We are a start-up selling a research hand to university robotics labs. The first two must reach pilot users this year, who will try it on real objects and repair it themselves.

We need a three-finger robot hand with nine driven joints, three to a finger, on a hinged bench stand.

1. Volume is five a year. Parts and assembly should cost at most €12,000 a hand.
2. The hand is at most 220 mm long from wrist face to straight fingertips, 100 mm wide with fingers straight, and 1 kg without its stand.
3. Each finger swings at least 25° to either side. It bends at least 80° at knuckle and tip joint, and opens back at least 40° at the knuckle.
4. The fingertips hold 0.25 kg, with the hand level or upright. They also hold a hen's egg, 45 by 58 mm, without breaking it.
5. The knuckle crosses its whole travel in 3 s, unloaded.
6. Each fingertip survives a 10 N push from its palm side. This is a proof load, not a grip.
7. The hand reports every joint's angle, also straight after power-on, and the push on each fingertip in three directions.
8. Our controller exists. For each finger it has a 25-way D-sub socket with three 12 V motor outputs of 0.5 A, a 5 V sensor supply and seven analogue inputs.
9. The hand must also fit our arm. The arm's face has four M3 threads on a 44 mm circle at 45°, a 20 mm pilot bore, and a 3 mm dowel 15 mm below centre.
10. The stand tilts by hand from fingers level to fingers straight up, and locks. Its foot is at most 75 mm square and bolts to the bench.
11. Use is indoors and dry. Users replace a motor or a fingertip with hand tools, without soldering.
12. A small precision machine shop builds it. It cannot cut gears and has no reamer under 2 mm.

---

**What the grip asks of a finger**

The payload weighs 2.45 N. With the hand upright, friction alone holds it. At a friction of 0.5 on two opposed faces, each side must press with 2.45 N. With the hand level, the lower finger carries the weight as well, so it needs 4.9 N.

I place the thumb 65 mm below the paired fingers. That leaves 46 mm between straight fingertips, so an object as thick as an egg can be held by nearly straight fingers, which gives the knuckle its longest lever. From knuckle to the middle of the rounded tip is 48 + 52.7 = 100.7 mm, so the load is 0.49 N m. The finger's own weight adds about 0.04, which makes 0.53 N m.

**Two fingers against a thumb**

Three fingers at 120° suit balls, but they cannot press squarely on two parallel faces. Two side by side and one opposed can. The same finger module then serves three times, with the thumb turned over, on one flat T-shaped palm plate. Tendons with motors behind the wrist would make slimmer fingers, but they would have to cross the wrist face that users unbolt. The motors go inside the fingers.

**Fitting two motors into a 48 mm link**

Each motor is a 12 V coreless unit 28 mm long, with a 10 mm gearhead and an 8 mm can. Two end to end need 56 mm, and the link has 48 mm between its axes. Two gearheads side by side need 10 mm between centres. I face the motors opposite ways, so that each gearhead lies beside the other's thinner can. Gearhead and can need 5 + 4 = 9 mm, and I give them 9.3 mm. Both fit in a link 25 mm wide and 17 mm high.

The swing motor lies in the finger's base, with its tail 3.2 mm into a pocket of the palm. A motor cannot lie across a 25 mm finger, so every joint turns the drive through a bevel pair.

**Choosing the knuckle's ratio**

The motor gives 0.775 mN m continuously and runs at 11,400 rpm. I take 53% efficiency through gearhead and bevels. The knuckle needs a ratio of at least 0.53 / (0.000775 × 0.528) = 1,295. Its 135° in 3 s allows at most 11,400 × 6 / 45 = 1,520. A 343:1 gearhead with a 10 to 40 bevel gives 1,372, hence 0.56 N m and 50°/s.

The other two joints take 12 to 36 teeth, or 1,029:1, for 0.42 N m and 66°/s. The tip joint needs 4.9 N × 52.7 mm = 0.26 N m. The swing joint works hardest with a level hand turned on its side. Even if the thumb carries the whole payload there, it needs 2.45 N × 127.7 mm plus the finger's weight, about 0.38 N m.

The shop cannot cut gears, so the bevels are bought in matched, case-hardened pairs. A bronze cage carries each pinion on both sides of its teeth, in a ball bearing behind and a 2 mm pilot in front. The gearhead's shaft then gives torque only. Motor, pinion and cage form one cartridge that slides out whole.

**Joints that stay in line**

Each joint turns on a stainless shaft in two 4 × 8 × 3 bearings, 20.4 mm between centres. The 10 N push on a straight finger loads the swing bearings with 10 × 127.7 / 20.4 = 63 N, which bearings of this size carry. The knuckle's have more to bear: the same push and the finger's own weight put 1.05 N m / 7 mm = 150 N on its bevel teeth, and nearly 120 N of that on the bearing beside the wheel. Its maker's static rating has to be checked against this before release. A bronze shim sets the gear mesh, and a wave spring opposite takes up end play.

Plates that carry bearings stand on 2 mm dowels in reamed holes. At the knuckle, two 22 mm dowels pass right through the block into both cheeks. The palm's 1.5 mm dowels are below the shop's smallest reamer, so their holes are drilled and the dowels bonded.

**Feeling angle and push with seven inputs**

An encoder on the motor would lengthen it, miss the gears' backlash and know nothing at power-on. A hollow potentiometer on each joint shaft reads the joint itself. Three of these leave four inputs for the fingertip.

Bought multi-axis sensors of this size cost thousands of euros each, and three would take most of the €12,000. I make the sensor instead, as a hub joined to a ring by four 2 × 2 mm beams with silicon gauges. The sum of the signals gives the push along the tip, and the differences give the two across it, each times its lever. At 10 N the lever to the beams is 29.5 mm. Two opposite beams then carry 295 / 9.1 = 32 N each and bend to about 28 MPa, far below the yield of 7075. A small board inside the fingertip amplifies the signals before they pass the motors.

**Leads through moving joints**

Thirteen leads cross the knuckle and six cross the tip joint. Run outside, they would snag on objects. Inside, they make one loose turn round the hub, like a clock spring, in a closed chamber. The knuckle's 34 mm turn winds from a radius of 6.3 mm to 4.4 mm over the full travel, between a hub of 3.3 mm and a wall of 7.5 mm. Flexible potting at both ends keeps pull off the solder and plugs.

Each finger has one 15-core cable. It lies in an open slot of the palm, so it comes away with its D-sub plug on.

**Materials and processes for fifteen fingers a year**

No casting or moulding tool for the structure pays back at fifteen pieces a year. Knuckles, links and bearing plates are milled from 7075, and the base and palm from 6061. This keeps the hand light and asks for inside corners that a cutter can reach. Shaft bores with flats are broached. Lead guides and plug covers have ducts and thin walls, so they are printed in PA12. Only the rubber caps need a mould, a simple two-part one.

**A stand that copies the arm**

The stand's face carries the same pilot, dowel and threads as the arm. The stand is steel, since its mass does not count against the hand and steel stands up to clamping.

Hand, payload and proof push together turn the hinge with about 3.2 N m. An M8 stud tightened to 5 kN holds 2 × 0.15 × 5,000 × 5.5 mm = 8 N m through two shim rings. An M4 screw in a curved slot stops the tilt at both ends.

**Assembly and repair**

Fingertip, link, knuckle and base are built in that order. Each finger is screwed to the palm, and the thumb's housing is slid on. The palm is then screwed to the wrist post, which already stands on its stand, and the centre cover closes the front. The leads of the link's motors and of the fingertip end in plugs under a panel on the link, and the swing motor's under a cover on the base. A fingertip comes off with its own lead guide. The link's two motors lie deepest: the link's body and root have to be parted to reach either. A new swing motor gets its plug pressed on after its leads are threaded.

**Check against the brief**

- **Cost:** not costed. Quotes for parts and assembly have to be added up against the limit before release. Three equal fingers, one type of motor, shaft and angle sensor for all nine joints, the home-made force sensor and the lack of large tools serve it.
- **Size:** met, at 199 mm long of 220 mm allowed, and 87 mm wide of 100 mm, over the sensor domes.
- **Mass:** estimated at 0.75 kg for the hand and 2.15 kg with the stand. To be weighed.
- **Travel:** met for each finger, at ±30°, −45° to 90°, and 0 to 90°, where ±25°, −40° to 80°, and 80° are asked. The paired fingers cross each other's path when they swing inward, and the thumb meets one of them when both knuckles bend fully, so the controller must keep them apart. Whether the existing one can is still to be asked of the buyer.
- **Payload:** not shown yet, with only 5% to spare at the knuckle with the hand level, on an assumed efficiency and friction. Motor data, efficiency and friction are to be confirmed before release, and the egg is to be tested. If the torque falls short, the motor must be a stronger one.
- **Speed:** not shown yet. The sum gives 2.7 s of the 3 s allowed, or 2.9 s where the finger lifts its own weight, but leaves out the drag of leads and bearings. That drag has to be measured and the full travel timed.
- **Proof load:** not met on paper. The swing bearings and the force sensor's beams take it, and the knuckle's bearings are still to be checked. But with the hand level, 10 N down on the thumb and its own weight load the knuckle's bevels with 1.05 N m, more than the 0.73 N m of a stalled motor. That also puts 0.26 N m on the knuckle's gearhead and 0.18 N m on the tip's, where gearheads of this size are usually rated at about 0.15 N m. This is the design's weakest spot. Before release the gearmotor must become one of the same ratio, torque and speed whose maker allows its gearhead at least 0.26 N m under a short overload, and the gear house has to confirm the knuckle's bevels for 1.05 N m. If no 10 mm gearhead bears that, the link grows thicker and heavier, and the payload has to be worked out anew.
- **Sensing:** not yet met for the push across the tip, the rest to be tested. Every joint's angle is read directly. The beams feel a push across the tip through its lever, so that reading is true only where the point of contact is known. Before release the beams must be reshaped and get gauges that feel the push itself and not its lever. How much they bear and how strong their signal is have to be worked out, and the board must combine all gauges into the same four inputs. The model has neither this change nor the new gearmotor yet: it still shows the sensor and the gearmotor described above. Backlash of 0.04 mm at the knuckle's gear leaves about 0.5 mm of play at the fingertip, and the gearhead adds its own.
- **Controller:** met. A stalled motor draws 0.11 A of the 0.5 A available, and all seven inputs are used.
- **Arm and stand:** met. The tilt is 0 to 90° and the foot 62 by 64 mm, within the 75 mm square.
- **Repair:** to be tested. Motors and fingertips need no soldering, but a fingertip's shaft has to be drawn out of its tight fit in the angle sensor. A potentiometer is glued under a resin dome, which has to be broken off.
- **Environment:** met for a dry room only, as the joints have no seals.

design.py (build123d, millimetres) builds the pieces and their assembly, and ends with product, the parts list, where each made piece names the folder of its shop programs. Its other words: bodies: what moves as one, the first standing still; joins: how the copies of a body hold; joints: a tree, each at 0 in the pose drawn; holds_by: the pair that keeps a setting, or hand, or load; stops: copies that meet at the end of a range; couples: gears, screws, belts and cables; cables: drawn only; order: each copy with the way it comes from, and how far; show: about six seconds of the product at work; stands: false if it is held, hung or bolted down; mounted: what a wall, door or bench holds; prop: only held or worked on; yearly: how many are made in a year; spec: the ratings, loads, sizes and flows of such a product; drives: what moves each axis; tools: tool points with their payload; tolerances: datums, sizes and fits that matter, by piece. Part 1 of 3:

FILE: design.py
"""Three-finger dexterous hand with nine driven axes, on its hinged bench stand."""
import math
from collections import namedtuple

from build123d import *


# ---- Layout. The back of the palm is x = 0 and the fingers point to -x.
PALM_TOP, WRIST_Z, THUMB_Z = 237, 182.5, 159.5
PAIR_Y = 27  # each paired finger from the middle
SWING_X = -39  # the three J1 axes
KNUCKLE_L, LINK_L, TIP_L = 27, 48, 62  # J1 to J2, J2 to J3, J3 to the tip's end
POSES = ((6, -33.5, 80.5), (6.5, -35.5, 84.5), (0, -29, 50.5))  # each finger's J1 inward, J2 and J3
RANGES = ((-30, 30), (-45, 90), (0, 90))

# ---- Screws: pitch, clearance hole, head (ISO 7046) and its countersink (ISO 15065). All screws of the hand go in with low-strength threadlocker.
PITCH = {1.6: 0.35, 2: 0.4, 2.5: 0.45, 3: 0.5, 4: 0.7, 6: 1.0}
CLEAR = {1.6: 1.8, 2: 2.2, 2.5: 2.7, 3: 3.4, 6: 6.6, 8: 8.2}
HEAD = {1.6: 3.0, 2: 3.8, 2.5: 4.7, 3: 5.5, 6: 12.0}
SINK = {1.6: 3.6, 2: 4.4, 2.5: 5.5, 3: 6.3, 6: 13.4}
DOWEL_D, DOWEL_L, DOWEL_HOLE = 1.5, 4, 1.55  # drilled and bonded, as no reamer is so small
PIN_D, PIN_L, PIN_OUT, PIN_POSITION = 2, 4, 1.3, 0.012  # dowels in blind reamed holes, and the zone in which each hole lies
PLATE_PIN_L, PLATE_PIN_OUT, JACK_D, JACK_L = 6, 2, 1.6, 3  # a plate that carries a bearing stands on longer dowels, and set screws jack it off them
REAM_STOCK, REAM_ROOM = 0.2, 0.5  # the drill is that much smaller than the reamer, and goes that much deeper
LEAD_IN, FIT, PRESS = 0.3, 0.02, 0.03

# ---- Joint set. In a finger, +x is forward, +y the sensor side and +z the back of the finger.
HALF_W, HALF_H = 12.5, 8.5  # knuckle and link
FORK_Y, HUB_Y, DRUM_R, HUB_R = 9, 8.5, 8.3, 3.3  # a cheek's inner face, and the hub that turns between two cheeks
BEARING_D, BEARING_BORE, BEARING_W, BEARING_Y = 8, 4, 3, 8.7
RING_D, RING_BORE, RING_T, LIP_D = 7.9, 5.5, 0.3, 7.3  # shim and wave spring behind the cheek's lip
SHAFT_D, SHAFT_FLAT, SHAFT_BORE, SHAFT_END, POT_FLAT = 5, 2.1, (2.2, 6), 12.3, 1.6  # flats
FLAT_PLAY, FLAT_PLACE = 0.06, 0.02  # room across the shaft's flats, which retaining compound fills, and how closely each flat is held
FLANGE_D, FLANGE_Y = 7, 8.1  # the shaft's flange, on which its wheel or hub stops
SET_ANGLE = 135  # where the set screw of a drum stands, from forward over the back
POT_D, POT_H, ROTOR_D = 10, 2.4, 6
PEG_D, PEG_L, PEG_R, POT_EAR = 1, 1, 5.4, (1.6, 0.8)  # two pegs centre and clock the potentiometer
DOME_R, DOME_H, DOME_TAIL = 7.3, 5.4, (5, 3.6, 3.4)
DOME_TUNNEL, DOME_POTTING_END = (2.8, 1.3), 8  # the leads lie in it, and it is poured full
LEAD_SLOT_W, LEAD_D = 3.6, 0.4

# ---- Leads. At J2 and J3 they make one loose turn round the hub, in a closed chamber of the drum, and are potted at both ends of it.
CHAMBER_R, RIM_Y, GUIDE_ROOM = 7.5, 5.9, 8.8
GUIDE_Y, GUIDE_WALL, GUIDE_BORE, GUIDE_RELIEF, GUIDE_PLAY = 6.2, 0.8, 7.6, (8.4, 0.4), 0.1  # the guide is the chamber's lid, and stands still
DUCT_W, PORT_R, GUIDE_PEG, GUIDE_PEGS = 2.2, 6.1, (1.6, 1.5, 6.2), (225, 315)
Loop = namedtuple("Loop", "port exit length floor")  # the port's first and last angle, the angle at which the turn leaves the drum, its length, the chamber's floor
J2_LOOP, J3_LOOP = Loop((155, 100), 105, 34, 2.4), Loop((90, 40), 30, 37, -2.8)
LOOM_WAY_D, LOOM_D, POTTING_L, FORCE_LEAD_D, TIP_POTTING_L = 2.6, 5.1 * LEAD_D, 3.2, 3.1 * LEAD_D, 2.8
STRIP_PITCH, STRIP_L, STRIP_TONGUE = 0.64, 3.2, 1.6  # in-line nano strip connectors
STRIPS = {"Drive": (2, 1), "Pot": (3, 1), "Force": (3, 2)}  # poles in a row, and rows

# ---- Gearmotor and bevel pairs. A drive's places count from the gears' apex toward the motor.
MOTOR_D, CAN_D, GEARHEAD_L, MOTOR_L, CAN_ROOM = 10, 8, 13, 28, 9
MOTOR_FACE, OUTPUT_D, OUTPUT_FLAT, OUTPUT_L, MOTOR_PLAY, OUTLET = 9.7, 2, 0.75, 2.1, 0.5, 0.7  # the leads leave the end cap sideways
Gear = namedtuple("Gear", "teeth mate")
PINION, WHEEL, KNUCKLE_PINION, FIXED_WHEEL = Gear(12, 36), Gear(36, 12), Gear(10, 40), Gear(40, 10)
MODULE, FACE_W, PRESSURE_ANGLE, SHIFT = 0.4, 2.1, 20, 0.4  # generated straight bevels; the pinions' profile is shifted out, the wheels' in
PINION_ADDENDUM, WHEEL_ADDENDUM, TIP_GAP, BACKLASH, ROOT_R, RUN_OUT = 0.52, 0.24, 0.1, 0.04, 0.13, 1.06  # contact ratio 1.4; the wheels' teeth are thinned for the backlash
J2_SETBACK = MODULE * (FIXED_WHEEL.teeth - WHEEL.teeth) / 2  # the J2 drive stands further out, as its wheel is larger
WHEEL_BACK, WHEEL_WEB, WHEEL_FRONT, WHEEL_ROOM = 4.8, 2.3, 1.2, 15.0
NOSE_D, NOSE_W, THRUST_BORE = 7, 2, 6  # the ball bearing on the pinion's hub, and the ring that backs it
PINION_BACK, PINION_SHOULDER, PINION_SHOULDER_D = 7.3, 7.5, 4.5
PINION_END, PILOT_D, PILOT_PLAY = PINION_SHOULDER + NOSE_W, 2, 0.03
CAGE_NOSE, CAGE_WALL, CAGE_CONE, CAGE_FLANGE = 3.5, 4.95, 5.1, 8.9  # the cage carries the pinion on both sides of its teeth
CAGE_D, CAGE_NOSE_D, CAGE_BORE, CAGE_FLAT, CAGE_OPEN, CAGE_KEEL = 8.2, 3.4, 6.1, 3.85, 0.8, 1.35
CAGE_LAND, BOSS_D = CAGE_FLAT + 0.05, 11.6  # the face that clocks a cage, and the boss round it
MOUNT_D, MOUNT_PITCH, MOUNT_L, MOUNT_PILOT = 8, 0.5, 2, 1.5  # the gearhead's threaded nose; it is screwed into the cage with 1 N m, five times its stalled torque
CAGE_END, CAGE_THREAD, CAGE_CHAMFER = MOTOR_FACE + MOUNT_PILOT + MOUNT_L, MOUNT_L + 1.5 * MOUNT_PITCH, 0.2
DIMPLE, DIMPLE_D, CAGE_SCREW_L, CAGE_SCREW_POINT = 9.9, 1.5, 2.5, 0.5  # in a link, a cone-point screw holds the cartridge by this dimple
WHEEL_PIN_R, WHEEL_PIN_OUT, WHEEL_PIN_HOLE = 5.9, 1.7, 2.05  # two dowels carry the fixed wheel's torque into the cheek; they are bonded in the hardened wheel
J1_LANE, J2_LANE, J3_LANE = FLANGE_Y - WHEEL_BACK, WHEEL_BACK - FORK_Y, FORK_Y - CAGE_LAND  # where each motor's axis crosses its joint's axis
GEARHEAD_RATIO, MOTOR_RPM, MOTOR_RATED, MOTOR_STALL, EFFICIENCY = 343, 11400, 0.775e-3, 1.01e-3, 0.55 * 0.96

# ---- Finger base, from J1
BASE_Y, BASE_Z, PLATE_Z, EAR_R, EAR_BLEND = 15.5, 12.5, 10, 10, 1.5
BASE_BACK, SEAT_BACK, BASE_FRONT = -34.5, -14.2, -5.7
WALL_Y, SCREW_Y = 10.4, 12.9
OUTER_SCREWS, INNER_SCREWS = (-16.7, -32), (-11.5, -26.5)
PRY_X, PRY_NOTCH = (-13.6, -26.7), (1.5, 0.8)
PALM_SCREW_Y, PALM_SCREWS, DOWEL_Z, SEAT_PIN_Y = 12.6, (-2.1, -7.9), 4, 10
WINDOW_X, WINDOW_Z = (-30.2, -18.7), 3.6
CRADLE_BACK, CRADLE_Z = -29, (-2.9, 2.8)
SEAT_FLOOR, SEAT_HORN_Y, SEAT_WAY, SEAT_SHELF = -8.8, 13, (16, -2.6), (4, 1.4)
BUSH_X, BUSH_Y, BUSH_D, BUSH_FLANGE = -24.2, 6.7, 5.8, (6.8, 0.8)
SADDLE_PLAY, SADDLE_DOT = 0.2, (1, 1)
SADDLE_Y, SADDLE_TOP, SADDLE_HUMP, SADDLE_HEEL = 9.9, 7.5, 6.4, (-28, 8.2)  # its set screws stand between the heels and the gearhead, and go in with 0.2 N m
CABLE_D, CABLE_Z = 7, -6.4
CLAMP_X, CLAMP_L, CLAMP_Y, CLAMP_TOP, CLAMP_SCREW_Y, CLAMP_BITE = -32, 4.4, 8.2, -1.9, 6.2, 0.8
BOARD_X, BOARD_L, BOARD_W, BOARD_T, BOARD_LIFT = -21.9, 15, 20, 0.8, 2.0  # it lies face down, so that its plugs are reached from outside
BOARD_SCREWS = ((-5.2, 7.6), (5.2, -7.6))  # the first bonds the cable's screens to the hand
SOCKETS = {"Motor": (2, -5.5, -6.7), "Link": (4, 1.4, -1.6), "Angle": (3, 1.4, 5.4), "Sensor": (12, 5.4, 2.8)}  # poles, and place on the board
POLE_PITCH, SOCKET_ENDS, SOCKET_T, SOCKET_H, MATED_H = 0.8, 3, 2, 2.7, 3.8  # JST SUR, top entry
PLUG_WINDOW, BOARD_LUG, LOOM_AT = (-29.1, -14.5, 9.3), 2, (-11.2, 3.2, -11.5)  # the loom comes through the inner plate, and is potted there
LID_X, LID_Y, LID_H, LID_WALL, LID_SCREWS = (-34, -9), 9.7, 3, 0.8, ((-31.7, 0), (-11.5, -5.5))  # the cover over the plugs

# ---- Knuckle, from J1
KNUCKLE_BACK, KNUCKLE_FRONT, CHEEK_BACK = -1.7, 17, -2
CHEEK_STEP, CHEEK_TAIL_Z, CHEEK_SLOT = 9.3, 5.75, (10.3, 19.5, -0.4)
CHANNEL_Y, CHANNEL_W = 3.6, 4.4
KNUCKLE_POTTINGS, RAMP_X, BRIDGE_X, BRIDGE_Y = (-1, 10), (13.5, 17.9), 8, 7.9  # in the guide's tail; the J2 sensor's socket lies on its bridge
KNUCKLE_CLUSTER, KNUCKLE_JACKS = ((6.4, 3.3), (6.4, -3.3), (3.1, 0)), ((3.1, 3.5), (3.1, -3.5))
CHEEK_TIE, CHEEK_SCREW = (13.6, 4.2), (0.9, -3.65)
CHEEK_PINS = ((15, -6.2), (10.7, 5.3))  # reamed right through the block, so that the same two dowels hold both J2 bearings in line
KNUCKLE_SET_Z = -2

# ---- Middle link, from J2
LINK_START, ROOT_END, LINK_END = 9.5, 13.5, 37
BOSS_END = LINK_L - PINION_SHOULDER
ROOT_Y, ROOT_FACE, ROOT_SHOULDER, ROOT_CHAMFER, RAIL_Y = -11, -5.3, 8.9, 1.8, 4.6
BED_Y, BED_PLAY, SIDE_PLAY, ROOT_LEAD, GEARHEAD_ROOM = 1.9, 0.06, 0.2, 0.8, 10.5  # the root slides between the tongues, and is screwed to the sensor strip; all else clears
PLATE_START, PLATE_Y = 27.5, -10.7
LAND_X, LAND_Z, LAND_PLAY, LINK_PINS = 32.6, (2.3, 5.8), 0.15, ((30, 6.6), (30, -6.6))  # a T of the body takes the plate's screws; its ribs and dowels lie beside it
TONGUE_Z, TONGUE_TIP, TONGUE_NECK, TONGUE_Y, TONGUE_SCREW = 7.3, -3.5, 3.2, (-8.3, 4.2, ROOT_FACE, 1.2), (7, -2)
FORK_END, FORK_W, FORK_Z = 2.5, 4.2, -4.5  # on the palm's side the tongue forks, and two ribs run on round the drum
STRIP_SCREW = (11.5, 6.4)
PANEL_END, PANEL_Y, PANEL_SCREW_X = 30.5, 11.2, 22
LINK_CLUSTER, LINK_JACKS = ((35, 4), (35, -4), (30.4, 0)), ((30.4, 4), (30.4, -4))
LINK_SLOT = (32.3, 41, -1.5)
ROOT_WAY, ROOT_POTTING_L, TAIL_FLOOR = (-1.5, 1.6, 5.2), 9, 9.6
POCKET_END, POCKET_R, GROOVE_Y, GROOVE_Z, GROOVE_W, WELL_X, WELL_Y, STRIP_X = 17.5, 2.1, 8.8, 5.65, 3.1, (24.5, 29.5), 0.8, 21  # the link's four plugs lie under its panel
WAY_D, WAY_Y, WAY_Z, WAY_END, SLEEVE_BORE, POT_WAY_D, POT_WAY = 3.3, 0.3, 5.8, 26, 2.8, 2.5, (10.65, -3.6, 38)  # each way passes its lead with the plug on
PAD_Y, PAD_Z = 2.8, 7.2  # for the J3 cartridge's screw
ARM_END, ARM_Z, ARM_RIB, ARM_POTTING_Y = 40.6, (4.2, 8.3), (43, 5.6), -5

# ---- Fingertip, from J3
NECK_END, NECK_W, NECK_H = 10.4, 14, 12
SPIGOT_D, SPIGOT_END, SPIGOT_BORE = 12, 15.4, 5.6
CARRIER_GAP, CARRIER_SET_Y, CARRIER_WAY = (145, 305), -1.25, (5.5, -2.9)
COLLAR_D, COLLAR_END, COLLAR_FLOOR, COLLAR_SCREW_X, COLLAR_SET_X = 18.4, 21.2, 16.4, 13, 18.8
STEM_D, STEM_BORE, STEM_SLEEVE, STEM_FLAT, FORCE_HUB_D, FORCE_D, FORCE_BORE = 5, 2.4, 1.8, (2.2, 3), 6.4, 15.4, 11.8
FORCE_X, FORCE_END, BEAM_W, BEAM_T = 22.2, 26.7, 2, 2  # the beams bear 17 times the proof load
GAUGE, GAUGE_FILM, GAUGE_R, GAUGE_SPAN = (0.7, 0.25, 0.05), (2.3, 1.4, 0.05), 4.55, 1.4  # a half bridge on each beam, which bends in an S
AMPLIFIER_X, AMPLIFIER_L, AMPLIFIER_W, AMPLIFIER_T, AMPLIFIER_SLOT, AMPLIFIER_EARS = 24.9, 21, 12, 1.0, 1.1, 15.2
GAUGE_LANDS, LEAD_LANDS, LAND_PITCH = 1.4, 3.2, 1.6  # two rows of six, from the board's end
CAP_START, CAP_D, CAP_R, CAP_T, CAP_SCREW_X, CAP_NOTCH = 21.7, 20.4, 9.3, 1.2, 24.3, 3.4
CORE_BORE, CORE_DEPTH = 13.5, 52

# ---- Palm, covers and wrist
PALM_T, PALM_BAR_Z, STEM_Y, HOUSING_Z, COVER_T = 4.5, 208, 15.6, 137, 1.5
HOUSING_FRONT, HOUSING_SCREWS, HOUSING_WINDOW, HOUSING_SLOT_Y = -35.8, (158.7, 185.6), (145, 178.5), 11.2
COVER_Y, COVER_FRONT, COVER_BEND, COVER_SCREW_Y = 11.35, -34, 1.5, 8
SPACER_L, SPACER_Z = 28, (196.5, 229)  # two pillars back the centre cover
TAIL_POCKET, CABLE_SLOT_W = (14, 9.4, 3.7), CABLE_D + 0.4
POST_FOOT, POST_NECK, POST_FLANGE = (30, 24, 5.5, 4), (20, 21, 18.5), (43, 23.3, 8)
POST_PILOT, WRIST_PILOT = (8, 1.5), (20, 1.5)
POST_SCREWS, POST_DOWEL = ((7.7, 0), (-7.7, 0), (0, 7.7)), (0, -8)
WRIST_PIN_D, WRIST_PIN_L, WRIST_PIN_Z = 3, 6, -15  # clocks the hand on its stand
FLANGE_R, FLANGE_HOLE, FLANGE_NOTCH = 22, (2, 4, 7.5), (5.9, 2.2)

# ---- Stand
HINGE_X, HINGE_Z, BARREL_R, BARREL_Y, STAND_Y = 41.3, 142, 16, 26, 32
BRACKET_T, BRACKET_BLEND, PAD_D, UPRIGHT_T = 5, 4.5, 50, 10
STOP_R, STOP_ANGLE, STOP_SLOT, TILT = 11.8, 14, (4.5, 4.5), 90
HINGE_SHIM = (14, 8, 0.2)  # DIN 988, chosen to fill the fork
EAR_Y = BARREL_Y + HINGE_SHIM[2]
STUD_L, STUD_CENTRE, FORK_FLOOR = 85, 2.5, 122.8
FOOT_T, FOOT_FRONT, FOOT_SCREW_Y, BENCH_HOLE = 10, -2, 20, (8, 24)
EGG_AT, EGG_D, EGG_ENDS = (-148.3, 0.3, 186.3), 44.6, (-31.2, 26.3)
PLUG, PLUG_AT = (46, 54, 16), ((-300, 66), (-300, 4), (-300, -58))

Bore = namedtuple("Bore", "at way d depth sink tap ream", defaults=(0, 0, False))
UP, DOWN, FORWARD, BACKWARD, SENSOR, DRIVE = (0, 0, 1), (0, 0, -1), (1, 0, 0), (-1, 0, 0), (0, 1, 0), (0, -1, 0)
BOTH = (1, -1)
ON_FLOOR, FROM_TOP = (Align.CENTER, Align.CENTER, Align.MIN), (Align.CENTER, Align.CENTER, Align.MAX)


def tapped(at, way, d, length, through=False):
    """A thread of that length; a blind one is drilled two pitches deeper."""
    return Bore(at, way, d, length if through else length + 2 * PITCH[d], tap=length)


def sunk(at, way, d, depth):
    """A clearance hole for a countersunk screw."""
    return Bore(at, way, CLEAR[d], depth, sink=SINK[d])


def seat(at, way, d, depth):
    """An H7 bore with its lead-in."""
    return Bore(at, way, d, depth, sink=d + 2 * LEAD_IN, ream=True)


def bearing_seat(at, way):
    """The pocket of a joint bearing, from the cheek's inner face, and the hole in its lip."""
    return [seat(at, way, BEARING_D, BEARING_Y + BEARING_W + RING_T - FORK_Y), Bore(at, way, LIP_D, HALF_W - FORK_Y)]


def pin_hole(at, way, length=PIN_L - PIN_OUT):
    """A blind H7 hole for that length of a dowel."""
    return Bore(at, way, PIN_D, length + 0.1, ream=True)


def peg_holes(centre, way, apart):
    """The two holes for a potentiometer's pegs."""
    return [Bore(tuple(Vector(centre) + Vector(apart) * (s * PEG_R)), way, PEG_D + 0.05, PEG_L + 0.3) for s in BOTH]


def drill(bores):
    """Cuts the holes into the part that is being built."""
    for hole in bores:
        with Locations(Plane(hole.at, z_dir=hole.way)):
            Cylinder((hole.d - (PITCH[hole.d] if hole.tap else 0)) / 2, hole.depth, align=ON_FLOOR, mode=Mode.SUBTRACT)
            if hole.tap:
                Cylinder(hole.d / 2, hole.tap, align=ON_FLOOR, mode=Mode.SUBTRACT)
            if hole.ream and hole.d <= WRIST_PIN_D:
                Cylinder((hole.d - REAM_STOCK) / 2, hole.depth + REAM_ROOM, align=ON_FLOOR, mode=Mode.SUBTRACT)
            if hole.sink:
                Cone(hole.sink / 2, hole.d / 2 - 0.1, (hole.sink - hole.d) / 2 + 0.1, align=ON_FLOOR, mode=Mode.SUBTRACT)


def side(y):
    """Sketch plane (x, z) at y; it extrudes toward -y."""
    return Plane.XZ.offset(-y)


def across(x):
    """Sketch plane (y, z) at x."""
    return Plane.YZ.offset(x)


def level(z):
    return Plane.XY.offset(z)


def span(u0, u1, v0, v1, radius=0, mode=Mode.ADD):
    """A rectangle between four edges, in the sketch that is being drawn."""
    with Locations(((u0 + u1) / 2, (v0 + v1) / 2)):
        if radius:
            RectangleRounded(abs(u1 - u0), abs(v1 - v0), radius, mode=mode)
        else:
            Rectangle(abs(u1 - u0), abs(v1 - v0), mode=mode)


def disc(u, v, d, mode=Mode.ADD):
    with Locations((u, v)):
        Circle(d / 2, mode=mode)


def slot(u0, u1, v, width, mode=Mode.ADD):
    with Locations(((u0 + u1) / 2, v)):
        SlotOverall(abs(u1 - u0), width, mode=mode)


def outline(*points, mode=Mode.ADD):
    turn = sum(a[0] * b[1] - a[1] * b[0] for a, b in zip(points, points[1:] + points[:1]))
    Polygon(*(points if turn > 0 else points[::-1]), align=None, mode=mode)


def polar(r, angle):
    return r * math.cos(math.radians(angle)), r * math.sin(math.radians(angle))


def d_shape(d, flat, angle=0, flats=2):
    """The section of a shaft with flats, of which the first faces that angle."""
    with BuildSketch(mode=Mode.PRIVATE) as shape:
        Circle(d / 2)
        with PolarLocations(flat + d / 2, flats, angle):
            Rectangle(d, d, mode=Mode.SUBTRACT)
    return shape.sketch


def radial(x, r, angle):
    """A point on a round piece that lies along x, and the way in toward its axis."""
    return (x, *polar(r, angle)), (0, *polar(-1, angle))


def drum_set_screw(y):
    x, z = polar(1, SET_ANGLE)
    return tapped((DRUM_R * x, y, DRUM_R * z), (-x, 0, -z), 2, DRUM_R - SHAFT_FLAT, through=True)


def round_joint(x, r, angle):
    """The point (x, z) at that radius and angle from the joint at x."""
    return x + polar(r, angle)[0], polar(r, angle)[1]


def guide_peg_holes(x, s):
    """The two holes for the pegs of a lead guide, round the joint at x and on side s."""
    return [Bore((u, s * FORK_Y, v), (0, s, 0), GUIDE_PEG[0] + 2 * GUIDE_PLAY, GUIDE_PEG[1] + 0.3) for angle in GUIDE_PEGS for u, v in [round_joint(x, GUIDE_PEG[2], angle)]]


def jack_holes(places):
    return [tapped((x, -FORK_Y, z), DRIVE, JACK_D, HALF_W - FORK_Y, through=True) for x, z in places]


def cage_screw_hole(x, y, z):
    return tapped((x, y, z), DOWN if z > 0 else UP, 2, abs(z) - MOTOR_D / 2 + 0.2, through=True)


def lead_chamber(loop):
    """Cuts a drum back to its hub where the guide lies, and sinks the chamber for the turn of leads."""
    s = math.copysign(1, loop.floor)
    with BuildSketch(side(s * RIM_Y), mode=Mode.PRIVATE) as room:
        span(-HALF_W, GUIDE_ROOM, -HALF_W, HALF_W)
        Circle(HUB_R, mode=Mode.SUBTRACT)
    with BuildSketch(side(loop.floor), mode=Mode.PRIVATE) as chamber:
        Circle(CHAMBER_R)
        Circle(HUB_R, mode=Mode.SUBTRACT)
    for cut in (room, chamber):
        extrude(cut.sketch, amount=HALF_W, dir=(0, s, 0), mode=Mode.SUBTRACT)


def guide_lid(x, loop, start):
    """The lid of the chamber round the joint at x. A duct under the cheek leads from start to the port in its floor."""
    s = math.copysign(1, loop.floor)
    face, inward = side(s * FORK_Y), (0, -s, 0)
    with BuildSketch(face, mode=Mode.PRIVATE) as lid:
        disc(x, 0, 2 * DRUM_R)
    extrude(lid.sketch, amount=FORK_Y - GUIDE_Y, dir=inward)
    with BuildSketch(face, mode=Mode.PRIVATE) as pegs:
        for angle in GUIDE_PEGS:
            disc(*round_joint(x, GUIDE_PEG[2], angle), GUIDE_PEG[0])
    extrude(pegs.sketch, amount=-GUIDE_PEG[1], dir=inward)
    with BuildSketch(face, mode=Mode.PRIVATE) as duct:
        with BuildLine(mode=Mode.PRIVATE):
            end = round_joint(x, PORT_R, loop.port[0])
            way = Line(start, end) if math.isclose(start[1], end[1]) else TangentArc(start, end, tangent=(1, 0))
        SlotArc(way, DUCT_W)
    extrude(duct.sketch, amount=FORK_Y - GUIDE_Y - GUIDE_WALL, dir=inward, mode=Mode.SUBTRACT)
    with BuildSketch(face, mode=Mode.PRIVATE) as port:
        with BuildLine(mode=Mode.PRIVATE):
            arc = CenterArc((x, 0), PORT_R, loop.port[1], loop.port[0] - loop.port[1])
        SlotArc(arc, DUCT_W)
    extrude(port.sketch, amount=FORK_Y - GUIDE_Y, dir=inward, mode=Mode.SUBTRACT)
    drill([Bore((x, s * FORK_Y, 0), inward, *size) for size in ((GUIDE_BORE, FORK_Y - GUIDE_Y), GUIDE_RELIEF)])


# ================================================================ stand
BRACKET_X = HINGE_X - BARREL_R
UPRIGHT_BACK = HINGE_X + BARREL_R
UPRIGHT_X = UPRIGHT_BACK - UPRIGHT_T / 2
STOP_AT = (HINGE_X + polar(STOP_R, STOP_ANGLE)[0], HINGE_Z + polar(STOP_R, STOP_ANGLE)[1])
FLANGE_SCREWS = [polar(FLANGE_R, angle) for angle in range(45, 360, 90)]

FOOT_HOLES = [*(sunk((UPRIGHT_X, s * FOOT_SCREW_Y, 0), UP, 6, FOOT_T) for s in BOTH),
              *(Bore((BENCH_HOLE[0], s * BENCH_HOLE[1], 0), UP, CLEAR[6], FOOT_T) for s in BOTH)]


def make_stand_foot():
    with BuildPart() as foot:
        with BuildSketch():
            span(FOOT_FRONT, UPRIGHT_BACK + 3, -STAND_Y, STAND_Y, 3)
        extrude(amount=FOOT_T)
        drill(FOOT_HOLES)
    return foot.part


UPRIGHT_HOLES = [Bore((HINGE_X, -STAND_Y, HINGE_Z), SENSOR, CLEAR[8], 2 * STAND_Y),
                 tapped((STOP_AT[0], -STAND_Y, STOP_AT[1]), SENSOR, 4, STAND_Y - EAR_Y, through=True),
                 *(tapped((UPRIGHT_X, s * FOOT_SCREW_Y, FOOT_T), UP, 6, 13) for s in BOTH)]


def make_stand_upright():
    with BuildPart() as upright:
        with BuildSketch(side(STAND_Y)):
            span(UPRIGHT_BACK - UPRIGHT_T, UPRIGHT_BACK, FOOT_T, HINGE_Z)
            span(HINGE_X, UPRIGHT_BACK, HINGE_Z - BARREL_R, HINGE_Z)
            disc(HINGE_X, HINGE_Z, 2 * BARREL_R)
        extrude(amount=2 * STAND_Y)
        with BuildSketch(across(BRACKET_X)):  # the fork
            span(-EAR_Y, EAR_Y, FORK_FLOOR, WRIST_Z, 3.2)
        extrude(amount=2 * BARREL_R, mode=Mode.SUBTRACT)
        drill(UPRIGHT_HOLES)
    return upright.part


PAD_X = POST_FLANGE[1]
BRACKET_HOLES = [Bore((HINGE_X, -BARREL_Y, HINGE_Z), SENSOR, CLEAR[8], 2 * BARREL_Y),
                 *(tapped((PAD_X, y, WRIST_Z + z), FORWARD, 3, BRACKET_X + BRACKET_T - PAD_X, through=True) for y, z in FLANGE_SCREWS),
                 seat((PAD_X, 0, WRIST_Z), FORWARD, WRIST_PILOT[0], WRIST_PILOT[1] + 0.5),
                 Bore((PAD_X, 0, WRIST_Z + WRIST_PIN_Z), FORWARD, WRIST_PIN_D, WRIST_PIN_L / 2 + 0.2, ream=True)]


def make_stand_bracket():
    with BuildPart() as bracket:
        with BuildSketch(side(BARREL_Y)) as profile:
            span(BRACKET_X, BRACKET_X + BRACKET_T, HINGE_Z, WRIST_Z)
            disc(HINGE_X, HINGE_Z, 2 * BARREL_R)
            fillet(profile.vertices().sort_by_distance((BRACKET_X + BRACKET_T, HINGE_Z + BARREL_R - 4))[0], BRACKET_BLEND)
        extrude(amount=2 * BARREL_Y)
        with BuildSketch(across(BRACKET_X)):
            disc(0, WRIST_Z, 2 * BARREL_Y)
        extrude(amount=BRACKET_T)
        with BuildSketch(across(PAD_X)):  # the pad under the wrist flange
            disc(0, WRIST_Z, PAD_D)
        extrude(amount=BRACKET_X - PAD_X)
        spare = math.degrees((STOP_SLOT[0] - 4) / 2 / STOP_R)
        with BuildSketch(side(-BARREL_Y)):  # the stop screw runs free in this slot, and meets its ends
            with BuildLine(mode=Mode.PRIVATE):
                arc = CenterArc((HINGE_X, HINGE_Z), STOP_R, STOP_ANGLE + spare, TILT - 2 * spare)
            SlotArc(arc, STOP_SLOT[0])
        extrude(amount=-STOP_SLOT[1], mode=Mode.SUBTRACT)
        drill(BRACKET_HOLES)
    return bracket.part


# ================================================================ wrist and palm
POST_HOLES = [*(tapped((0, y, z), FORWARD, 3, 6.5) for y, z in POST_SCREWS),
              Bore((0, *POST_DOWEL), FORWARD, DOWEL_HOLE, DOWEL_L / 2),
              Bore((PAD_X, 0, WRIST_PIN_Z), BACKWARD, WRIST_PIN_D, WRIST_PIN_L / 2 + 0.2, ream=True),
              *(Bore(((POST_NECK[2] + PAD_X) / 2, *tuple(Vector(POST_FLANGE[0] / 2, s * FLANGE_HOLE[2]).rotate(Axis.Z, angle))[:2]),
                     (0, *polar(-1, angle)), *FLANGE_HOLE[:2]) for angle in range(0, 360, 90) for s in BOTH)]


def make_wrist_post():
    with BuildPart() as post:
        with BuildSketch(across(0)) as foot:
            Rectangle(*POST_FOOT[:2])
            chamfer(foot.vertices(), POST_FOOT[3])
        extrude(amount=POST_FOOT[2])
        with BuildSketch(across(0)):
            Rectangle(*POST_NECK[:2])
        extrude(amount=POST_NECK[2])
        with BuildSketch(across(POST_NECK[2])) as flange:
            Rectangle(POST_FLANGE[0], POST_FLANGE[0])
            chamfer(flange.vertices(), POST_FLANGE[2])
            with PolarLocations(FLANGE_R + 3, 4, 45):
                SlotCenterToCenter(6, CLEAR[3], mode=Mode.SUBTRACT)
        extrude(amount=PAD_X - POST_NECK[2])
        with BuildSketch(across(POST_NECK[2])):  # the screws' heads lie in these notches
            with PolarLocations(FLANGE_R + 3, 4, 45):
                SlotCenterToCenter(6, FLANGE_NOTCH[0])
        extrude(amount=FLANGE_NOTCH[1], mode=Mode.SUBTRACT)
        for x, (d, height), way in ((0, POST_PILOT, -1), (PAD_X, WRIST_PILOT, 1)):
            with BuildSketch(across(x)):
                Circle((d - FIT) / 2)
            extrude(amount=way * height)
        drill(POST_HOLES)
    return post.part


PAIR_Z = PALM_TOP - BASE_Z
SITES = ((-PAIR_Y, PAIR_Z, 1), (PAIR_Y, PAIR_Z, 1), (0, THUMB_Z, -1))  # each finger's y and z, and which way its back faces
PALM_HOLES = [*(sunk((0, y + s * PALM_SCREW_Y, z + up * dz), BACKWARD, 2.5, PALM_T) for y, z, up in SITES for s in BOTH for dz in PALM_SCREWS),
              *(Bore((-PALM_T, y + s * SCREW_Y, z + up * DOWEL_Z), FORWARD, DOWEL_HOLE, DOWEL_L / 2) for y, z, up in SITES for s in BOTH),
              *(sunk((-PALM_T, y, WRIST_Z + z), FORWARD, 3, PALM_T) for y, z in POST_SCREWS),
              Bore((0, POST_DOWEL[0], WRIST_Z + POST_DOWEL[1]), BACKWARD, DOWEL_HOLE, DOWEL_L / 2),
              seat((0, 0, WRIST_Z), BACKWARD, POST_PILOT[0], POST_PILOT[1] + 0.5),
              *(tapped((-PALM_T / 2, s * STEM_Y, z), (0, -s, 0), 1.6, 3.1) for s in BOTH for z in HOUSING_SCREWS),
              *(tapped((-PALM_T, 0, z), FORWARD, 2, PALM_T, through=True) for z in SPACER_Z),
              tapped((-PALM_T / 2, COVER_SCREW_Y, PALM_TOP - COVER_T), DOWN, 1.6, 3.1)]


def make_palm_plate():
    with BuildPart() as palm:
        with BuildSketch(across(-PALM_T)) as tee:
            span(-PAIR_Y - BASE_Y, PAIR_Y + BASE_Y, PALM_BAR_Z, PALM_TOP)
            span(-STEM_Y, STEM_Y, HOUSING_Z + COVER_T, PALM_TOP)
            fillet(tee.vertices().group_by(Axis.Y)[0], 4.5)
            fillet([v for v in tee.vertices() if abs(v.Y - PALM_BAR_Z) < 0.01], 1.5)
            span(-COVER_Y - 1.65, COVER_Y + 1.65, PALM_TOP - COVER_T, PALM_TOP + 3, 1.5, Mode.SUBTRACT)  # the centre cover lies here
            for y, z, up in SITES:  # each finger's cable is laid in from below, with its plug on
                disc(y, z + up * CABLE_Z, CABLE_SLOT_W, Mode.SUBTRACT)
                span(y - CABLE_SLOT_W / 2, y + CABLE_SLOT_W / 2, HOUSING_Z, z + up * CABLE_Z, mode=Mode.SUBTRACT)
        extrude(amount=PALM_T)
        with BuildSketch(across(-PALM_T)):  # room for the tails of the J1 motors, and for their leads
            for y, z, up in SITES:
                slot(y - TAIL_POCKET[0] / 2, y + TAIL_POCKET[0] / 2, z + up * J1_LANE, TAIL_POCKET[1])
        extrude(amount=TAIL_POCKET[2], mode=Mode.SUBTRACT)
        drill(PALM_HOLES)
    return palm.part


HOUSING_Y, HOUSING_TOP = STEM_Y + COVER_T, PAIR_Z - BASE_Z - 0.2
HOUSING_HOLES = [sunk((-PALM_T / 2, s * HOUSING_Y, z), (0, -s, 0), 1.6, COVER_T) for s in BOTH for z in HOUSING_SCREWS]


def make_thumb_housing():
    with BuildPart() as housing:
        with BuildSketch(across(HOUSING_FRONT)) as shell:
            span(-HOUSING_Y, HOUSING_Y, HOUSING_Z, HOUSING_TOP)
            fillet(shell.vertices().group_by(Axis.Y)[0], 1)
        extrude(amount=-HOUSING_FRONT)
        with BuildSketch(across(HOUSING_FRONT + COVER_T)):
            span(-STEM_Y, STEM_Y, HOUSING_Z + COVER_T, HOUSING_TOP + 5, 4.2)
        extrude(amount=-HOUSING_FRONT, mode=Mode.SUBTRACT)
        with BuildSketch(across(HOUSING_FRONT)):  # the thumb's window, and the slot that the centre cover shuts
            span(-STEM_Y, STEM_Y, *HOUSING_WINDOW, 1.6)
            span(-HOUSING_SLOT_Y, HOUSING_SLOT_Y, THUMB_Z, HOUSING_TOP + 5)
        extrude(amount=COVER_T, mode=Mode.SUBTRACT)
        with BuildSketch(side(HOUSING_Y)):  # clears the palm's cross bar
            span(-PALM_T - 0.2, 1, PALM_BAR_Z - 1.6, HOUSING_TOP + 1)
        extrude(amount=2 * HOUSING_Y, mode=Mode.SUBTRACT)
        drill(HOUSING_HOLES)
    return housing.part


COVER_HOLES = [sunk((-PALM_T / 2, COVER_SCREW_Y, PALM_TOP), DOWN, 1.6, COVER_T), *(sunk((COVER_FRONT, 0, z), FORWARD, 2, COVER_T) for z in SPACER_Z)]


def make_centre_cover():
    with BuildPart() as cover:
        with BuildSketch(side(COVER_Y)) as section:
            span(COVER_FRONT, 0, PALM_TOP - COVER_T, PALM_TOP)
            span(COVER_FRONT, COVER_FRONT + COVER_T, HOUSING_WINDOW[1], PALM_TOP)
            fillet(section.vertices().sort_by_distance((COVER_FRONT, PALM_TOP))[0], COVER_BEND + COVER_T)
            fillet(section.vertices().sort_by_distance((COVER_FRONT + COVER_T, PALM_TOP - COVER_T))[0], COVER_BEND)
        extrude(amount=2 * COVER_Y)
        drill(COVER_HOLES)
    return cover.part


# ================================================================ finger base
BLOCK_HOLES = [*(tapped((x, s * SCREW_Y, PLATE_Z), DOWN, 2, 3.1) for x in OUTER_SCREWS for s in BOTH),
               *(tapped((INNER_SCREWS[1], s * SCREW_Y, -PLATE_Z), UP, 2, 3.1) for s in BOTH),
               *(tapped((BASE_BACK, s * PALM_SCREW_Y, z), FORWARD, 2.5, 4.2) for z in PALM_SCREWS for s in BOTH),
               *(Bore((BASE_BACK, s * SCREW_Y, DOWEL_Z), FORWARD, DOWEL_HOLE, DOWEL_L / 2) for s in BOTH),
               *(pin_hole((SEAT_BACK, s * SCREW_Y, DOWEL_Z), BACKWARD, PIN_OUT) for s in BOTH)]


def make_base_block():
    with BuildPart() as block:
        with BuildSketch(across(BASE_BACK)) as section:  # two walls and the motor's cradle
            Rectangle(2 * BASE_Y, 2 * PLATE_Z)
            span(-WALL_Y, WALL_Y, CRADLE_Z[1], 2 * PLATE_Z, 2.1, Mode.SUBTRACT)
            span(-WALL_Y, WALL_Y, -2 * PLATE_Z, CRADLE_Z[0], 2.1, Mode.SUBTRACT)
            disc(0, J1_LANE, MOTOR_D, Mode.SUBTRACT)
        extrude(amount=SEAT_BACK - BASE_BACK)
        with BuildSketch(across(BASE_BACK)):  # room for the cable clamp
            Rectangle(2 * WALL_Y, 2 * PLATE_Z)
        extrude(amount=CRADLE_BACK - BASE_BACK, mode=Mode.SUBTRACT)
        with BuildSketch(level(WINDOW_Z)):
            span(*WINDOW_X, MOTOR_D / 2, BASE_Y)
        extrude(amount=PLATE_Z, mode=Mode.SUBTRACT)
        drill(BLOCK_HOLES)
    return block.part


SEAT_PINS = [(INNER_SCREWS[0], s * SEAT_PIN_Y) for s in BOTH]
SEAT_HOLES = [seat((SEAT_BACK, 0, J1_LANE), FORWARD, MOTOR_D, -CAGE_FLANGE - SEAT_BACK),
              Bore((SEAT_BACK, 0, J1_LANE), FORWARD, CAGE_D, -PINION_BACK - SEAT_BACK, ream=True),
              *(pin_hole((SEAT_BACK, s * SCREW_Y, DOWEL_Z), FORWARD) for s in BOTH),
              *(pin_hole((x, y, s * PLATE_Z), (0, 0, -s)) for x, y in SEAT_PINS for s in BOTH),
              *(tapped((INNER_SCREWS[0], s * SCREW_Y, -PLATE_Z), UP, 2, 3.1) for s in BOTH)]


def make_motor_seat():
    with BuildPart() as motor_seat:
        with BuildSketch(level(-PLATE_Z)):
            span(SEAT_BACK, BASE_FRONT, -BASE_Y, BASE_Y)
            span(SEAT_FLOOR, 0, -SEAT_HORN_Y, SEAT_HORN_Y, mode=Mode.SUBTRACT)  # the knuckle swings in here
        extrude(amount=2 * PLATE_Z)
        with BuildSketch(across(SEAT_FLOOR)):  # boss round the pinion's cage
            disc(0, J1_LANE, BOSS_D)
        extrude(amount=-PINION_SHOULDER - SEAT_FLOOR)
        with BuildSketch(across(-PINION_SHOULDER)):  # the shelf that clocks it
            span(-SEAT_SHELF[0] / 2, SEAT_SHELF[0] / 2, J1_LANE - CAGE_LAND - SEAT_SHELF[1], J1_LANE - CAGE_LAND)
        extrude(amount=BASE_FRONT + PINION_SHOULDER)
        with BuildSketch(across(SEAT_BACK)):  # way for the leads
            span(-SEAT_WAY[0] / 2, SEAT_WAY[0] / 2, -2 * PLATE_Z, SEAT_WAY[1], 2.1)
        extrude(amount=SEAT_FLOOR - SEAT_BACK, mode=Mode.SUBTRACT)
        drill(SEAT_HOLES)
    return motor_seat.part


def ear_plate(up):
    """The body of a base plate with its J1 ear, above (1) or below (-1) the block."""
    with BuildSketch(level(up * BASE_Z), mode=Mode.PRIVATE) as plate:
        span(BASE_BACK, BASE_FRONT, -BASE_Y, BASE_Y)
        span(BASE_FRONT, 0, -EAR_R, EAR_R)
        Circle(EAR_R)
        fillet([v for v in plate.vertices() if abs(v.X - BASE_FRONT) < 0.01 and abs(v.Y) < BASE_Y - 1], 2.1)
    extrude(plate.sketch, amount=BASE_Z - PLATE_Z, dir=(0, 0, -up))
    with BuildSketch(level(up * BASE_Z), mode=Mode.PRIVATE) as ear:
        span(BASE_FRONT + 0.1, 0, -EAR_R, EAR_R)
        Circle(EAR_R)
        span(BASE_BACK, BASE_FRONT + 0.1, -BASE_Y, BASE_Y, mode=Mode.SUBTRACT)
    extrude(ear.sketch, amount=BASE_Z - FORK_Y, dir=(0, 0, -up))
    fillet([edge for edge in edges().group_by(Axis.Z)[-1 if up > 0 else 0] if edge.center().X > BASE_FRONT - 0.01], EAR_BLEND)


OUTER_HOLES = [*bearing_seat((0, 0, FORK_Y), UP), *(pin_hole((x, y, PLATE_Z), UP, PIN_OUT) for x, y in SEAT_PINS),
               *(sunk((x, s * SCREW_Y, BASE_Z), DOWN, 2, BASE_Z - PLATE_Z) for x in OUTER_SCREWS for s in BOTH),
               *(seat((BUSH_X, s * BUSH_Y, PLATE_Z), UP, BUSH_D, BASE_Z - PLATE_Z) for s in BOTH)]


def make_outer_plate():
    with BuildPart() as plate:
        ear_plate(1)
        drill(OUTER_HOLES)
    return plate.part


BOARD_Z = BOARD_LIFT - PLATE_Z
BOARD_BOSSES = [(BOARD_X + x, -y) for x, y in BOARD_SCREWS]
INNER_HOLES = [*bearing_seat((0, 0, -FORK_Y), DOWN), *peg_holes((0, 0, -BASE_Z), UP, SENSOR),
               *(pin_hole((x, y, -PLATE_Z), DOWN, PIN_OUT) for x, y in SEAT_PINS),
               *(sunk((x, s * SCREW_Y, -BASE_Z), UP, 2, BASE_Z - PLATE_Z) for x in INNER_SCREWS for s in BOTH),
               *(sunk((CLAMP_X, s * CLAMP_SCREW_Y, -BASE_Z), UP, 2, BASE_Z - PLATE_Z) for s in BOTH),
               *(tapped((x, y, -BASE_Z), UP, 1.6, BASE_Z - PLATE_Z, through=True) for x, y in LID_SCREWS),
               *(tapped((x, y, BOARD_Z), DOWN, 1.6, BOARD_Z + BASE_Z, through=True) for x, y in BOARD_BOSSES)]


def make_inner_plate():
    back, front, half = PLUG_WINDOW
    with BuildPart() as plate:
        ear_plate(-1)
        with BuildSketch(level(-PLATE_Z)):  # bosses under the terminal board
            for x, y in BOARD_BOSSES:
                disc(x, y, 3.6)
        extrude(amount=BOARD_LIFT)
        with BuildSketch(level(-BASE_Z)) as window:  # the plugs stand in this window, and the loom lies in its slot
            span(back, front, -half, half)
            for (x, y), s in zip(BOARD_BOSSES, BOTH):
                span(x + s * BOARD_LUG, x - s * BASE_Y, y + s * BOARD_LUG, -s * BASE_Y, mode=Mode.SUBTRACT)
            fillet(window.vertices(), 1.6)
            slot(BOARD_X, LOOM_AT[0] + LOOM_WAY_D / 2, LOOM_AT[1], LOOM_WAY_D)
        extrude(amount=BASE_Z, mode=Mode.SUBTRACT)
        with BuildSketch(level(-PLATE_Z)):  # notches to prise it off its dowels
            for x in PRY_X:
                for s in BOTH:
                    disc(x, s * BASE_Y, PRY_NOTCH[0])
        extrude(amount=-PRY_NOTCH[1], mode=Mode.SUBTRACT)
        drill(INNER_HOLES)
    return plate.part


LID_HOLES = [sunk((x, y, -BASE_Z - LID_H), UP, 1.6, LID_H) for x, y in LID_SCREWS]


def make_plug_cover():
    with BuildPart() as lid:
        with BuildSketch(level(-BASE_Z)):
            span(*LID_X, -LID_Y, LID_Y, 1.5)
        extrude(amount=-LID_H)
        with BuildSketch(level(-BASE_Z)):  # room for the leads, between the screws' bosses
            span(LID_X[0] + LID_WALL, LID_X[1] - LID_WALL, LID_WALL - LID_Y, LID_Y - LID_WALL, 1.5 - LID_WALL)
            for x, y in LID_SCREWS:
                disc(x, y, SINK[1.6] + LID_WALL, Mode.SUBTRACT)
        extrude(amount=LID_WALL - LID_H, mode=Mode.SUBTRACT)
        with BuildSketch(across(LID_X[1])):  # the J1 sensor's leads come in here
            span(-DOME_TUNNEL[0] / 2, DOME_TUNNEL[0] / 2, -BASE_Z - DOME_TUNNEL[1], -BASE_Z)
        extrude(amount=-LID_WALL, mode=Mode.SUBTRACT)
        drill(LID_HOLES)
    return lid.part


SADDLE_X, SADDLE_Z = (WINDOW_X[0] + SADDLE_PLAY, WINDOW_X[1] - SADDLE_PLAY), (WINDOW_Z + SADDLE_PLAY, PLATE_Z - SADDLE_PLAY)
SADDLE_HOLES = [Bore((sum(SADDLE_X) / 2, BASE_Y - SADDLE_PLAY, sum(SADDLE_Z) / 2), DRIVE, *SADDLE_DOT)]


def make_saddle():
    with BuildPart() as saddle:
        with BuildSketch(across(SADDLE_X[0])):
            disc(0, J1_LANE, 2 * SADDLE_HUMP)
            span(-SADDLE_Y, WALL_Y, SADDLE_Z[0], SADDLE_TOP)
            span(SADDLE_Y - 1, BASE_Y - SADDLE_PLAY, *SADDLE_Z)  # the wing that fills the window
            span(-SADDLE_Y, SADDLE_Y, -PLATE_Z, SADDLE_Z[0], mode=Mode.SUBTRACT)
            for y in (WALL_Y, -BASE_Y):  # clears the bushes' flanges
                span(math.copysign(BUSH_Y - BUSH_FLANGE[0] / 2, y), y, SADDLE_TOP, BASE_Z, 1.6, Mode.SUBTRACT)
            disc(0, J1_LANE, MOTOR_D - FIT, Mode.SUBTRACT)  # its front presses the gearhead into the cradle
        extrude(amount=SADDLE_X[1] - SADDLE_X[0])
        with BuildSketch(across(SADDLE_X[0])):  # and its heels stand on the block
            span(-SADDLE_HEEL[1], SADDLE_HEEL[1], CRADLE_Z[1], SADDLE_Z[0])
            disc(0, J1_LANE, MOTOR_D - FIT, Mode.SUBTRACT)
        extrude(amount=SADDLE_HEEL[0] - SADDLE_X[0])
        drill(SADDLE_HOLES)
    return saddle.part


BUSH_L = BASE_Z - PLATE_Z
BUSH_HOLES = [tapped((0, 0, BUSH_L), DOWN, 3, BUSH_L + BUSH_FLANGE[1], through=True)]


def make_threaded_bush():
    with BuildPart() as bush:
        Cylinder((BUSH_D + PRESS) / 2, BUSH_L, align=ON_FLOOR)
        chamfer(bush.edges().sort_by(Axis.Z)[-1], 0.2)
        Cylinder(BUSH_FLANGE[0] / 2, BUSH_FLANGE[1], align=FROM_TOP)
        drill(BUSH_HOLES)
    return bush.part


CLAMP_HOLES = [tapped((0, s * CLAMP_SCREW_Y, -PLATE_Z), UP, 2, 3.1) for s in BOTH]

def make_cable_clamp():
    with BuildPart() as clamp:
        with BuildSketch(across(-CLAMP_L / 2)) as bridge:
            span(-CLAMP_Y, CLAMP_Y, -PLATE_Z, CLAMP_TOP)
            chamfer(bridge.vertices().group_by(Axis.Y)[-1], 2)
            disc(0, CABLE_Z - CLAMP_BITE, CABLE_D, Mode.SUBTRACT)  # squeezes the sheath by a tenth
            span(-CABLE_D / 2, CABLE_D / 2, -BASE_Z, CABLE_Z - CLAMP_BITE, mode=Mode.SUBTRACT)
        extrude(amount=CLAMP_L)
        drill(CLAMP_HOLES)
    return clamp.part


def make_terminal_board():
    with BuildPart() as board:
        with BuildSketch():
            RectangleRounded(BOARD_L, BOARD_W, 1)
            for x, y in BOARD_SCREWS:
                disc(x, y, CLEAR[1.6], Mode.SUBTRACT)
        extrude(amount=BOARD_T)
    return board.part


# ================================================================ knuckle
KNUCKLE_HOLES = [*(tapped((x, -FORK_Y, z), SENSOR, 2, 3.1) for x, z in (*KNUCKLE_CLUSTER, CHEEK_TIE)),
                 *(tapped((x, FORK_Y, z), DRIVE, 1.6, 3.1) for x, z in (CHEEK_TIE, CHEEK_SCREW)),
                 *(Bore((x, FORK_Y, z), DRIVE, PIN_D, 2 * FORK_Y, ream=True) for x, z in CHEEK_PINS),
                 tapped((0, -FORK_Y, KNUCKLE_SET_Z), SENSOR, 2, FORK_Y - SHAFT_FLAT, through=True)]
KNUCKLE_PIN_L = 2 * (FORK_Y + PLATE_PIN_OUT)
KNUCKLE_FLOOR = J1_LANE + WHEEL_FRONT  # the wheel's hub lies between this and the shaft's flange


def make_knuckle_block():
    with BuildPart() as block:
        with BuildSketch(level(-HALF_H)) as plan:
            span(KNUCKLE_BACK, KNUCKLE_FRONT, -FORK_Y, FORK_Y)
            Circle(HUB_R)
            fillet([v for v in plan.vertices() if v.X < 0 and abs(v.Y) < HUB_R], 2.1)
        extrude(amount=2 * HALF_H)
        with BuildSketch(level(KNUCKLE_FLOOR)):  # room for the J1 wheel
            Circle(WHEEL_ROOM / 2)
        extrude(amount=HALF_H, mode=Mode.SUBTRACT)
        with BuildSketch(across(-HALF_W)):  # channel for the leads, under the sensor cheek
            span(CHANNEL_Y, HALF_W, -CHANNEL_W / 2, CHANNEL_W / 2)
        extrude(amount=KNUCKLE_L + HALF_W, mode=Mode.SUBTRACT)
        with BuildSketch(level(-HALF_H)):
            add(d_shape(SHAFT_D, SHAFT_FLAT, -90))
        extrude(amount=2 * HALF_H, mode=Mode.SUBTRACT)
        drill(KNUCKLE_HOLES)
    return block.part


LINER_Y = CHANNEL_Y + GUIDE_PLAY + GUIDE_WALL + LOOM_WAY_D / 2  # where the loom lies in the knuckle
DUCT_Y = (FORK_Y + GUIDE_Y + GUIDE_WALL) / 2  # and in the duct of a guide


def make_knuckle_guide():
    """The lid of the J2 chamber; its tail lines the knuckle's channel."""
    half = CHANNEL_W / 2 - GUIDE_PLAY
    with BuildPart() as guide:
        with BuildSketch(level(-half)):
            span(KNUCKLE_BACK, KNUCKLE_L - GUIDE_ROOM, CHANNEL_Y + GUIDE_PLAY, FORK_Y)
            span(KNUCKLE_BACK, KNUCKLE_L - PORT_R, GUIDE_Y, FORK_Y)
        extrude(amount=2 * half)
        with BuildSketch(across(RAMP_X[0]), mode=Mode.PRIVATE) as trough:
            slot(LINER_Y - LOOM_WAY_D / 2, HALF_W, 0, LOOM_WAY_D)
        extrude(trough.sketch, amount=KNUCKLE_BACK - RAMP_X[0], mode=Mode.SUBTRACT)
        ramp = Vector(RAMP_X[1] - RAMP_X[0], GUIDE_Y + GUIDE_WALL + LOOM_WAY_D / 2 - LINER_Y)  # up into the duct
        extrude(trough.sketch, amount=ramp.length, dir=ramp.normalized(), mode=Mode.SUBTRACT)
        with BuildSketch(level(-half)):  # the bridge
            span(BRIDGE_X - STRIP_L, BRIDGE_X, BRIDGE_Y - GUIDE_WALL, BRIDGE_Y)
        extrude(amount=2 * half)
        guide_lid(KNUCKLE_L, J2_LOOP, (RAMP_X[1], 0))
    return guide.part


def cheek(y):
    """The body of a knuckle cheek, from y toward the drive side."""
    with BuildSketch(side(y), mode=Mode.PRIVATE) as profile:
        span(CHEEK_BACK, CHEEK_STEP, -CHEEK_TAIL_Z, CHEEK_TAIL_Z)
        span(CHEEK_STEP, KNUCKLE_L, -HALF_H, HALF_H)
        disc(KNUCKLE_L, 0, 2 * HALF_H)
        fillet([v for v in profile.vertices() if abs(v.X - CHEEK_STEP) < 0.01 and abs(v.Y) < HALF_H - 1], 1.6)
        disc(CHEEK_BACK - 1.8, 0, 5.4, Mode.SUBTRACT)
    extrude(profile.sketch, amount=HALF_W - FORK_Y)


SENSOR_CHEEK_HOLES = [*bearing_seat((KNUCKLE_L, FORK_Y, 0), SENSOR), *peg_holes((KNUCKLE_L, HALF_W, 0), DRIVE, UP),
                      *(pin_hole((x, FORK_Y, z), SENSOR, PLATE_PIN_OUT) for x, z in CHEEK_PINS), *guide_peg_holes(KNUCKLE_L, 1),
                      *(sunk((x, HALF_W, z), DRIVE, 1.6, HALF_W - FORK_Y) for x, z in (CHEEK_TIE, CHEEK_SCREW))]


def make_sensor_cheek():
    with BuildPart() as plate:
        cheek(HALF_W)
        with BuildSketch(side(HALF_W)):
            slot(*CHEEK_SLOT, LEAD_SLOT_W)
        extrude(amount=HALF_W, mode=Mode.SUBTRACT)
        drill(SENSOR_CHEEK_HOLES)
    return plate.part


DRIVE_CHEEK_HOLES = [*bearing_seat((KNUCKLE_L, -FORK_Y, 0), DRIVE),
                     *(sunk((x, -HALF_W, z), SENSOR, 2, HALF_W - FORK_Y) for x, z in (*KNUCKLE_CLUSTER, CHEEK_TIE)),
                     *(pin_hole((x, -FORK_Y, z), DRIVE, PLATE_PIN_OUT) for x, z in CHEEK_PINS), *jack_holes(KNUCKLE_JACKS),
                     *(pin_hole((KNUCKLE_L + s * WHEEL_PIN_R, -FORK_Y, 0), DRIVE, PIN_L - WHEEL_PIN_OUT) for s in BOTH)]


def make_drive_cheek():
    with BuildPart() as plate:
        cheek(-FORK_Y)
        drill(DRIVE_CHEEK_HOLES)
    return plate.part


# ================================================================ middle link
J2_FACE, J3_FACE, TONGUE_MIDDLE = MOTOR_FACE + J2_SETBACK, LINK_L - MOTOR_FACE, sum(TONGUE_Y[2:]) / 2
CAGE_POCKET = (CAGE_NOSE + J2_SETBACK - 0.2, PINION_SHOULDER + J2_SETBACK, CAGE_D / 2 + 0.2, 1.6)
BED_Z, ROOT_SIDE = TONGUE_Z - BED_PLAY / 2, ROOT_Y + SIDE_PLAY
ROOT_HOLES = [seat((ROOT_END, J2_LANE, 0), BACKWARD, MOTOR_D, ROOT_END - CAGE_FLANGE - J2_SETBACK),
              Bore((ROOT_END, J2_LANE, 0), BACKWARD, CAGE_D, ROOT_END - CAGE_POCKET[1] + CAGE_POCKET[3], ream=True),
              Bore((ROOT_END, J3_LANE, 0), BACKWARD, CAN_ROOM, ROOT_END - TAIL_FLOOR),
              Bore((ROOT_END, *ROOT_WAY[1:]), BACKWARD, LOOM_WAY_D, ROOT_END - ROOT_WAY[0]),
              *(tapped((*TONGUE_SCREW, s * BED_Z), (0, 0, -s), 1.6, 3.8, through=True) for s in BOTH),
              *(tapped((STRIP_SCREW[0], HUB_Y, s * STRIP_SCREW[1]), DRIVE, 1.6, 2.6) for s in BOTH),
              cage_screw_hole(DIMPLE + J2_SETBACK, J2_LANE, -BED_Z), drum_set_screw(TONGUE_MIDDLE)]
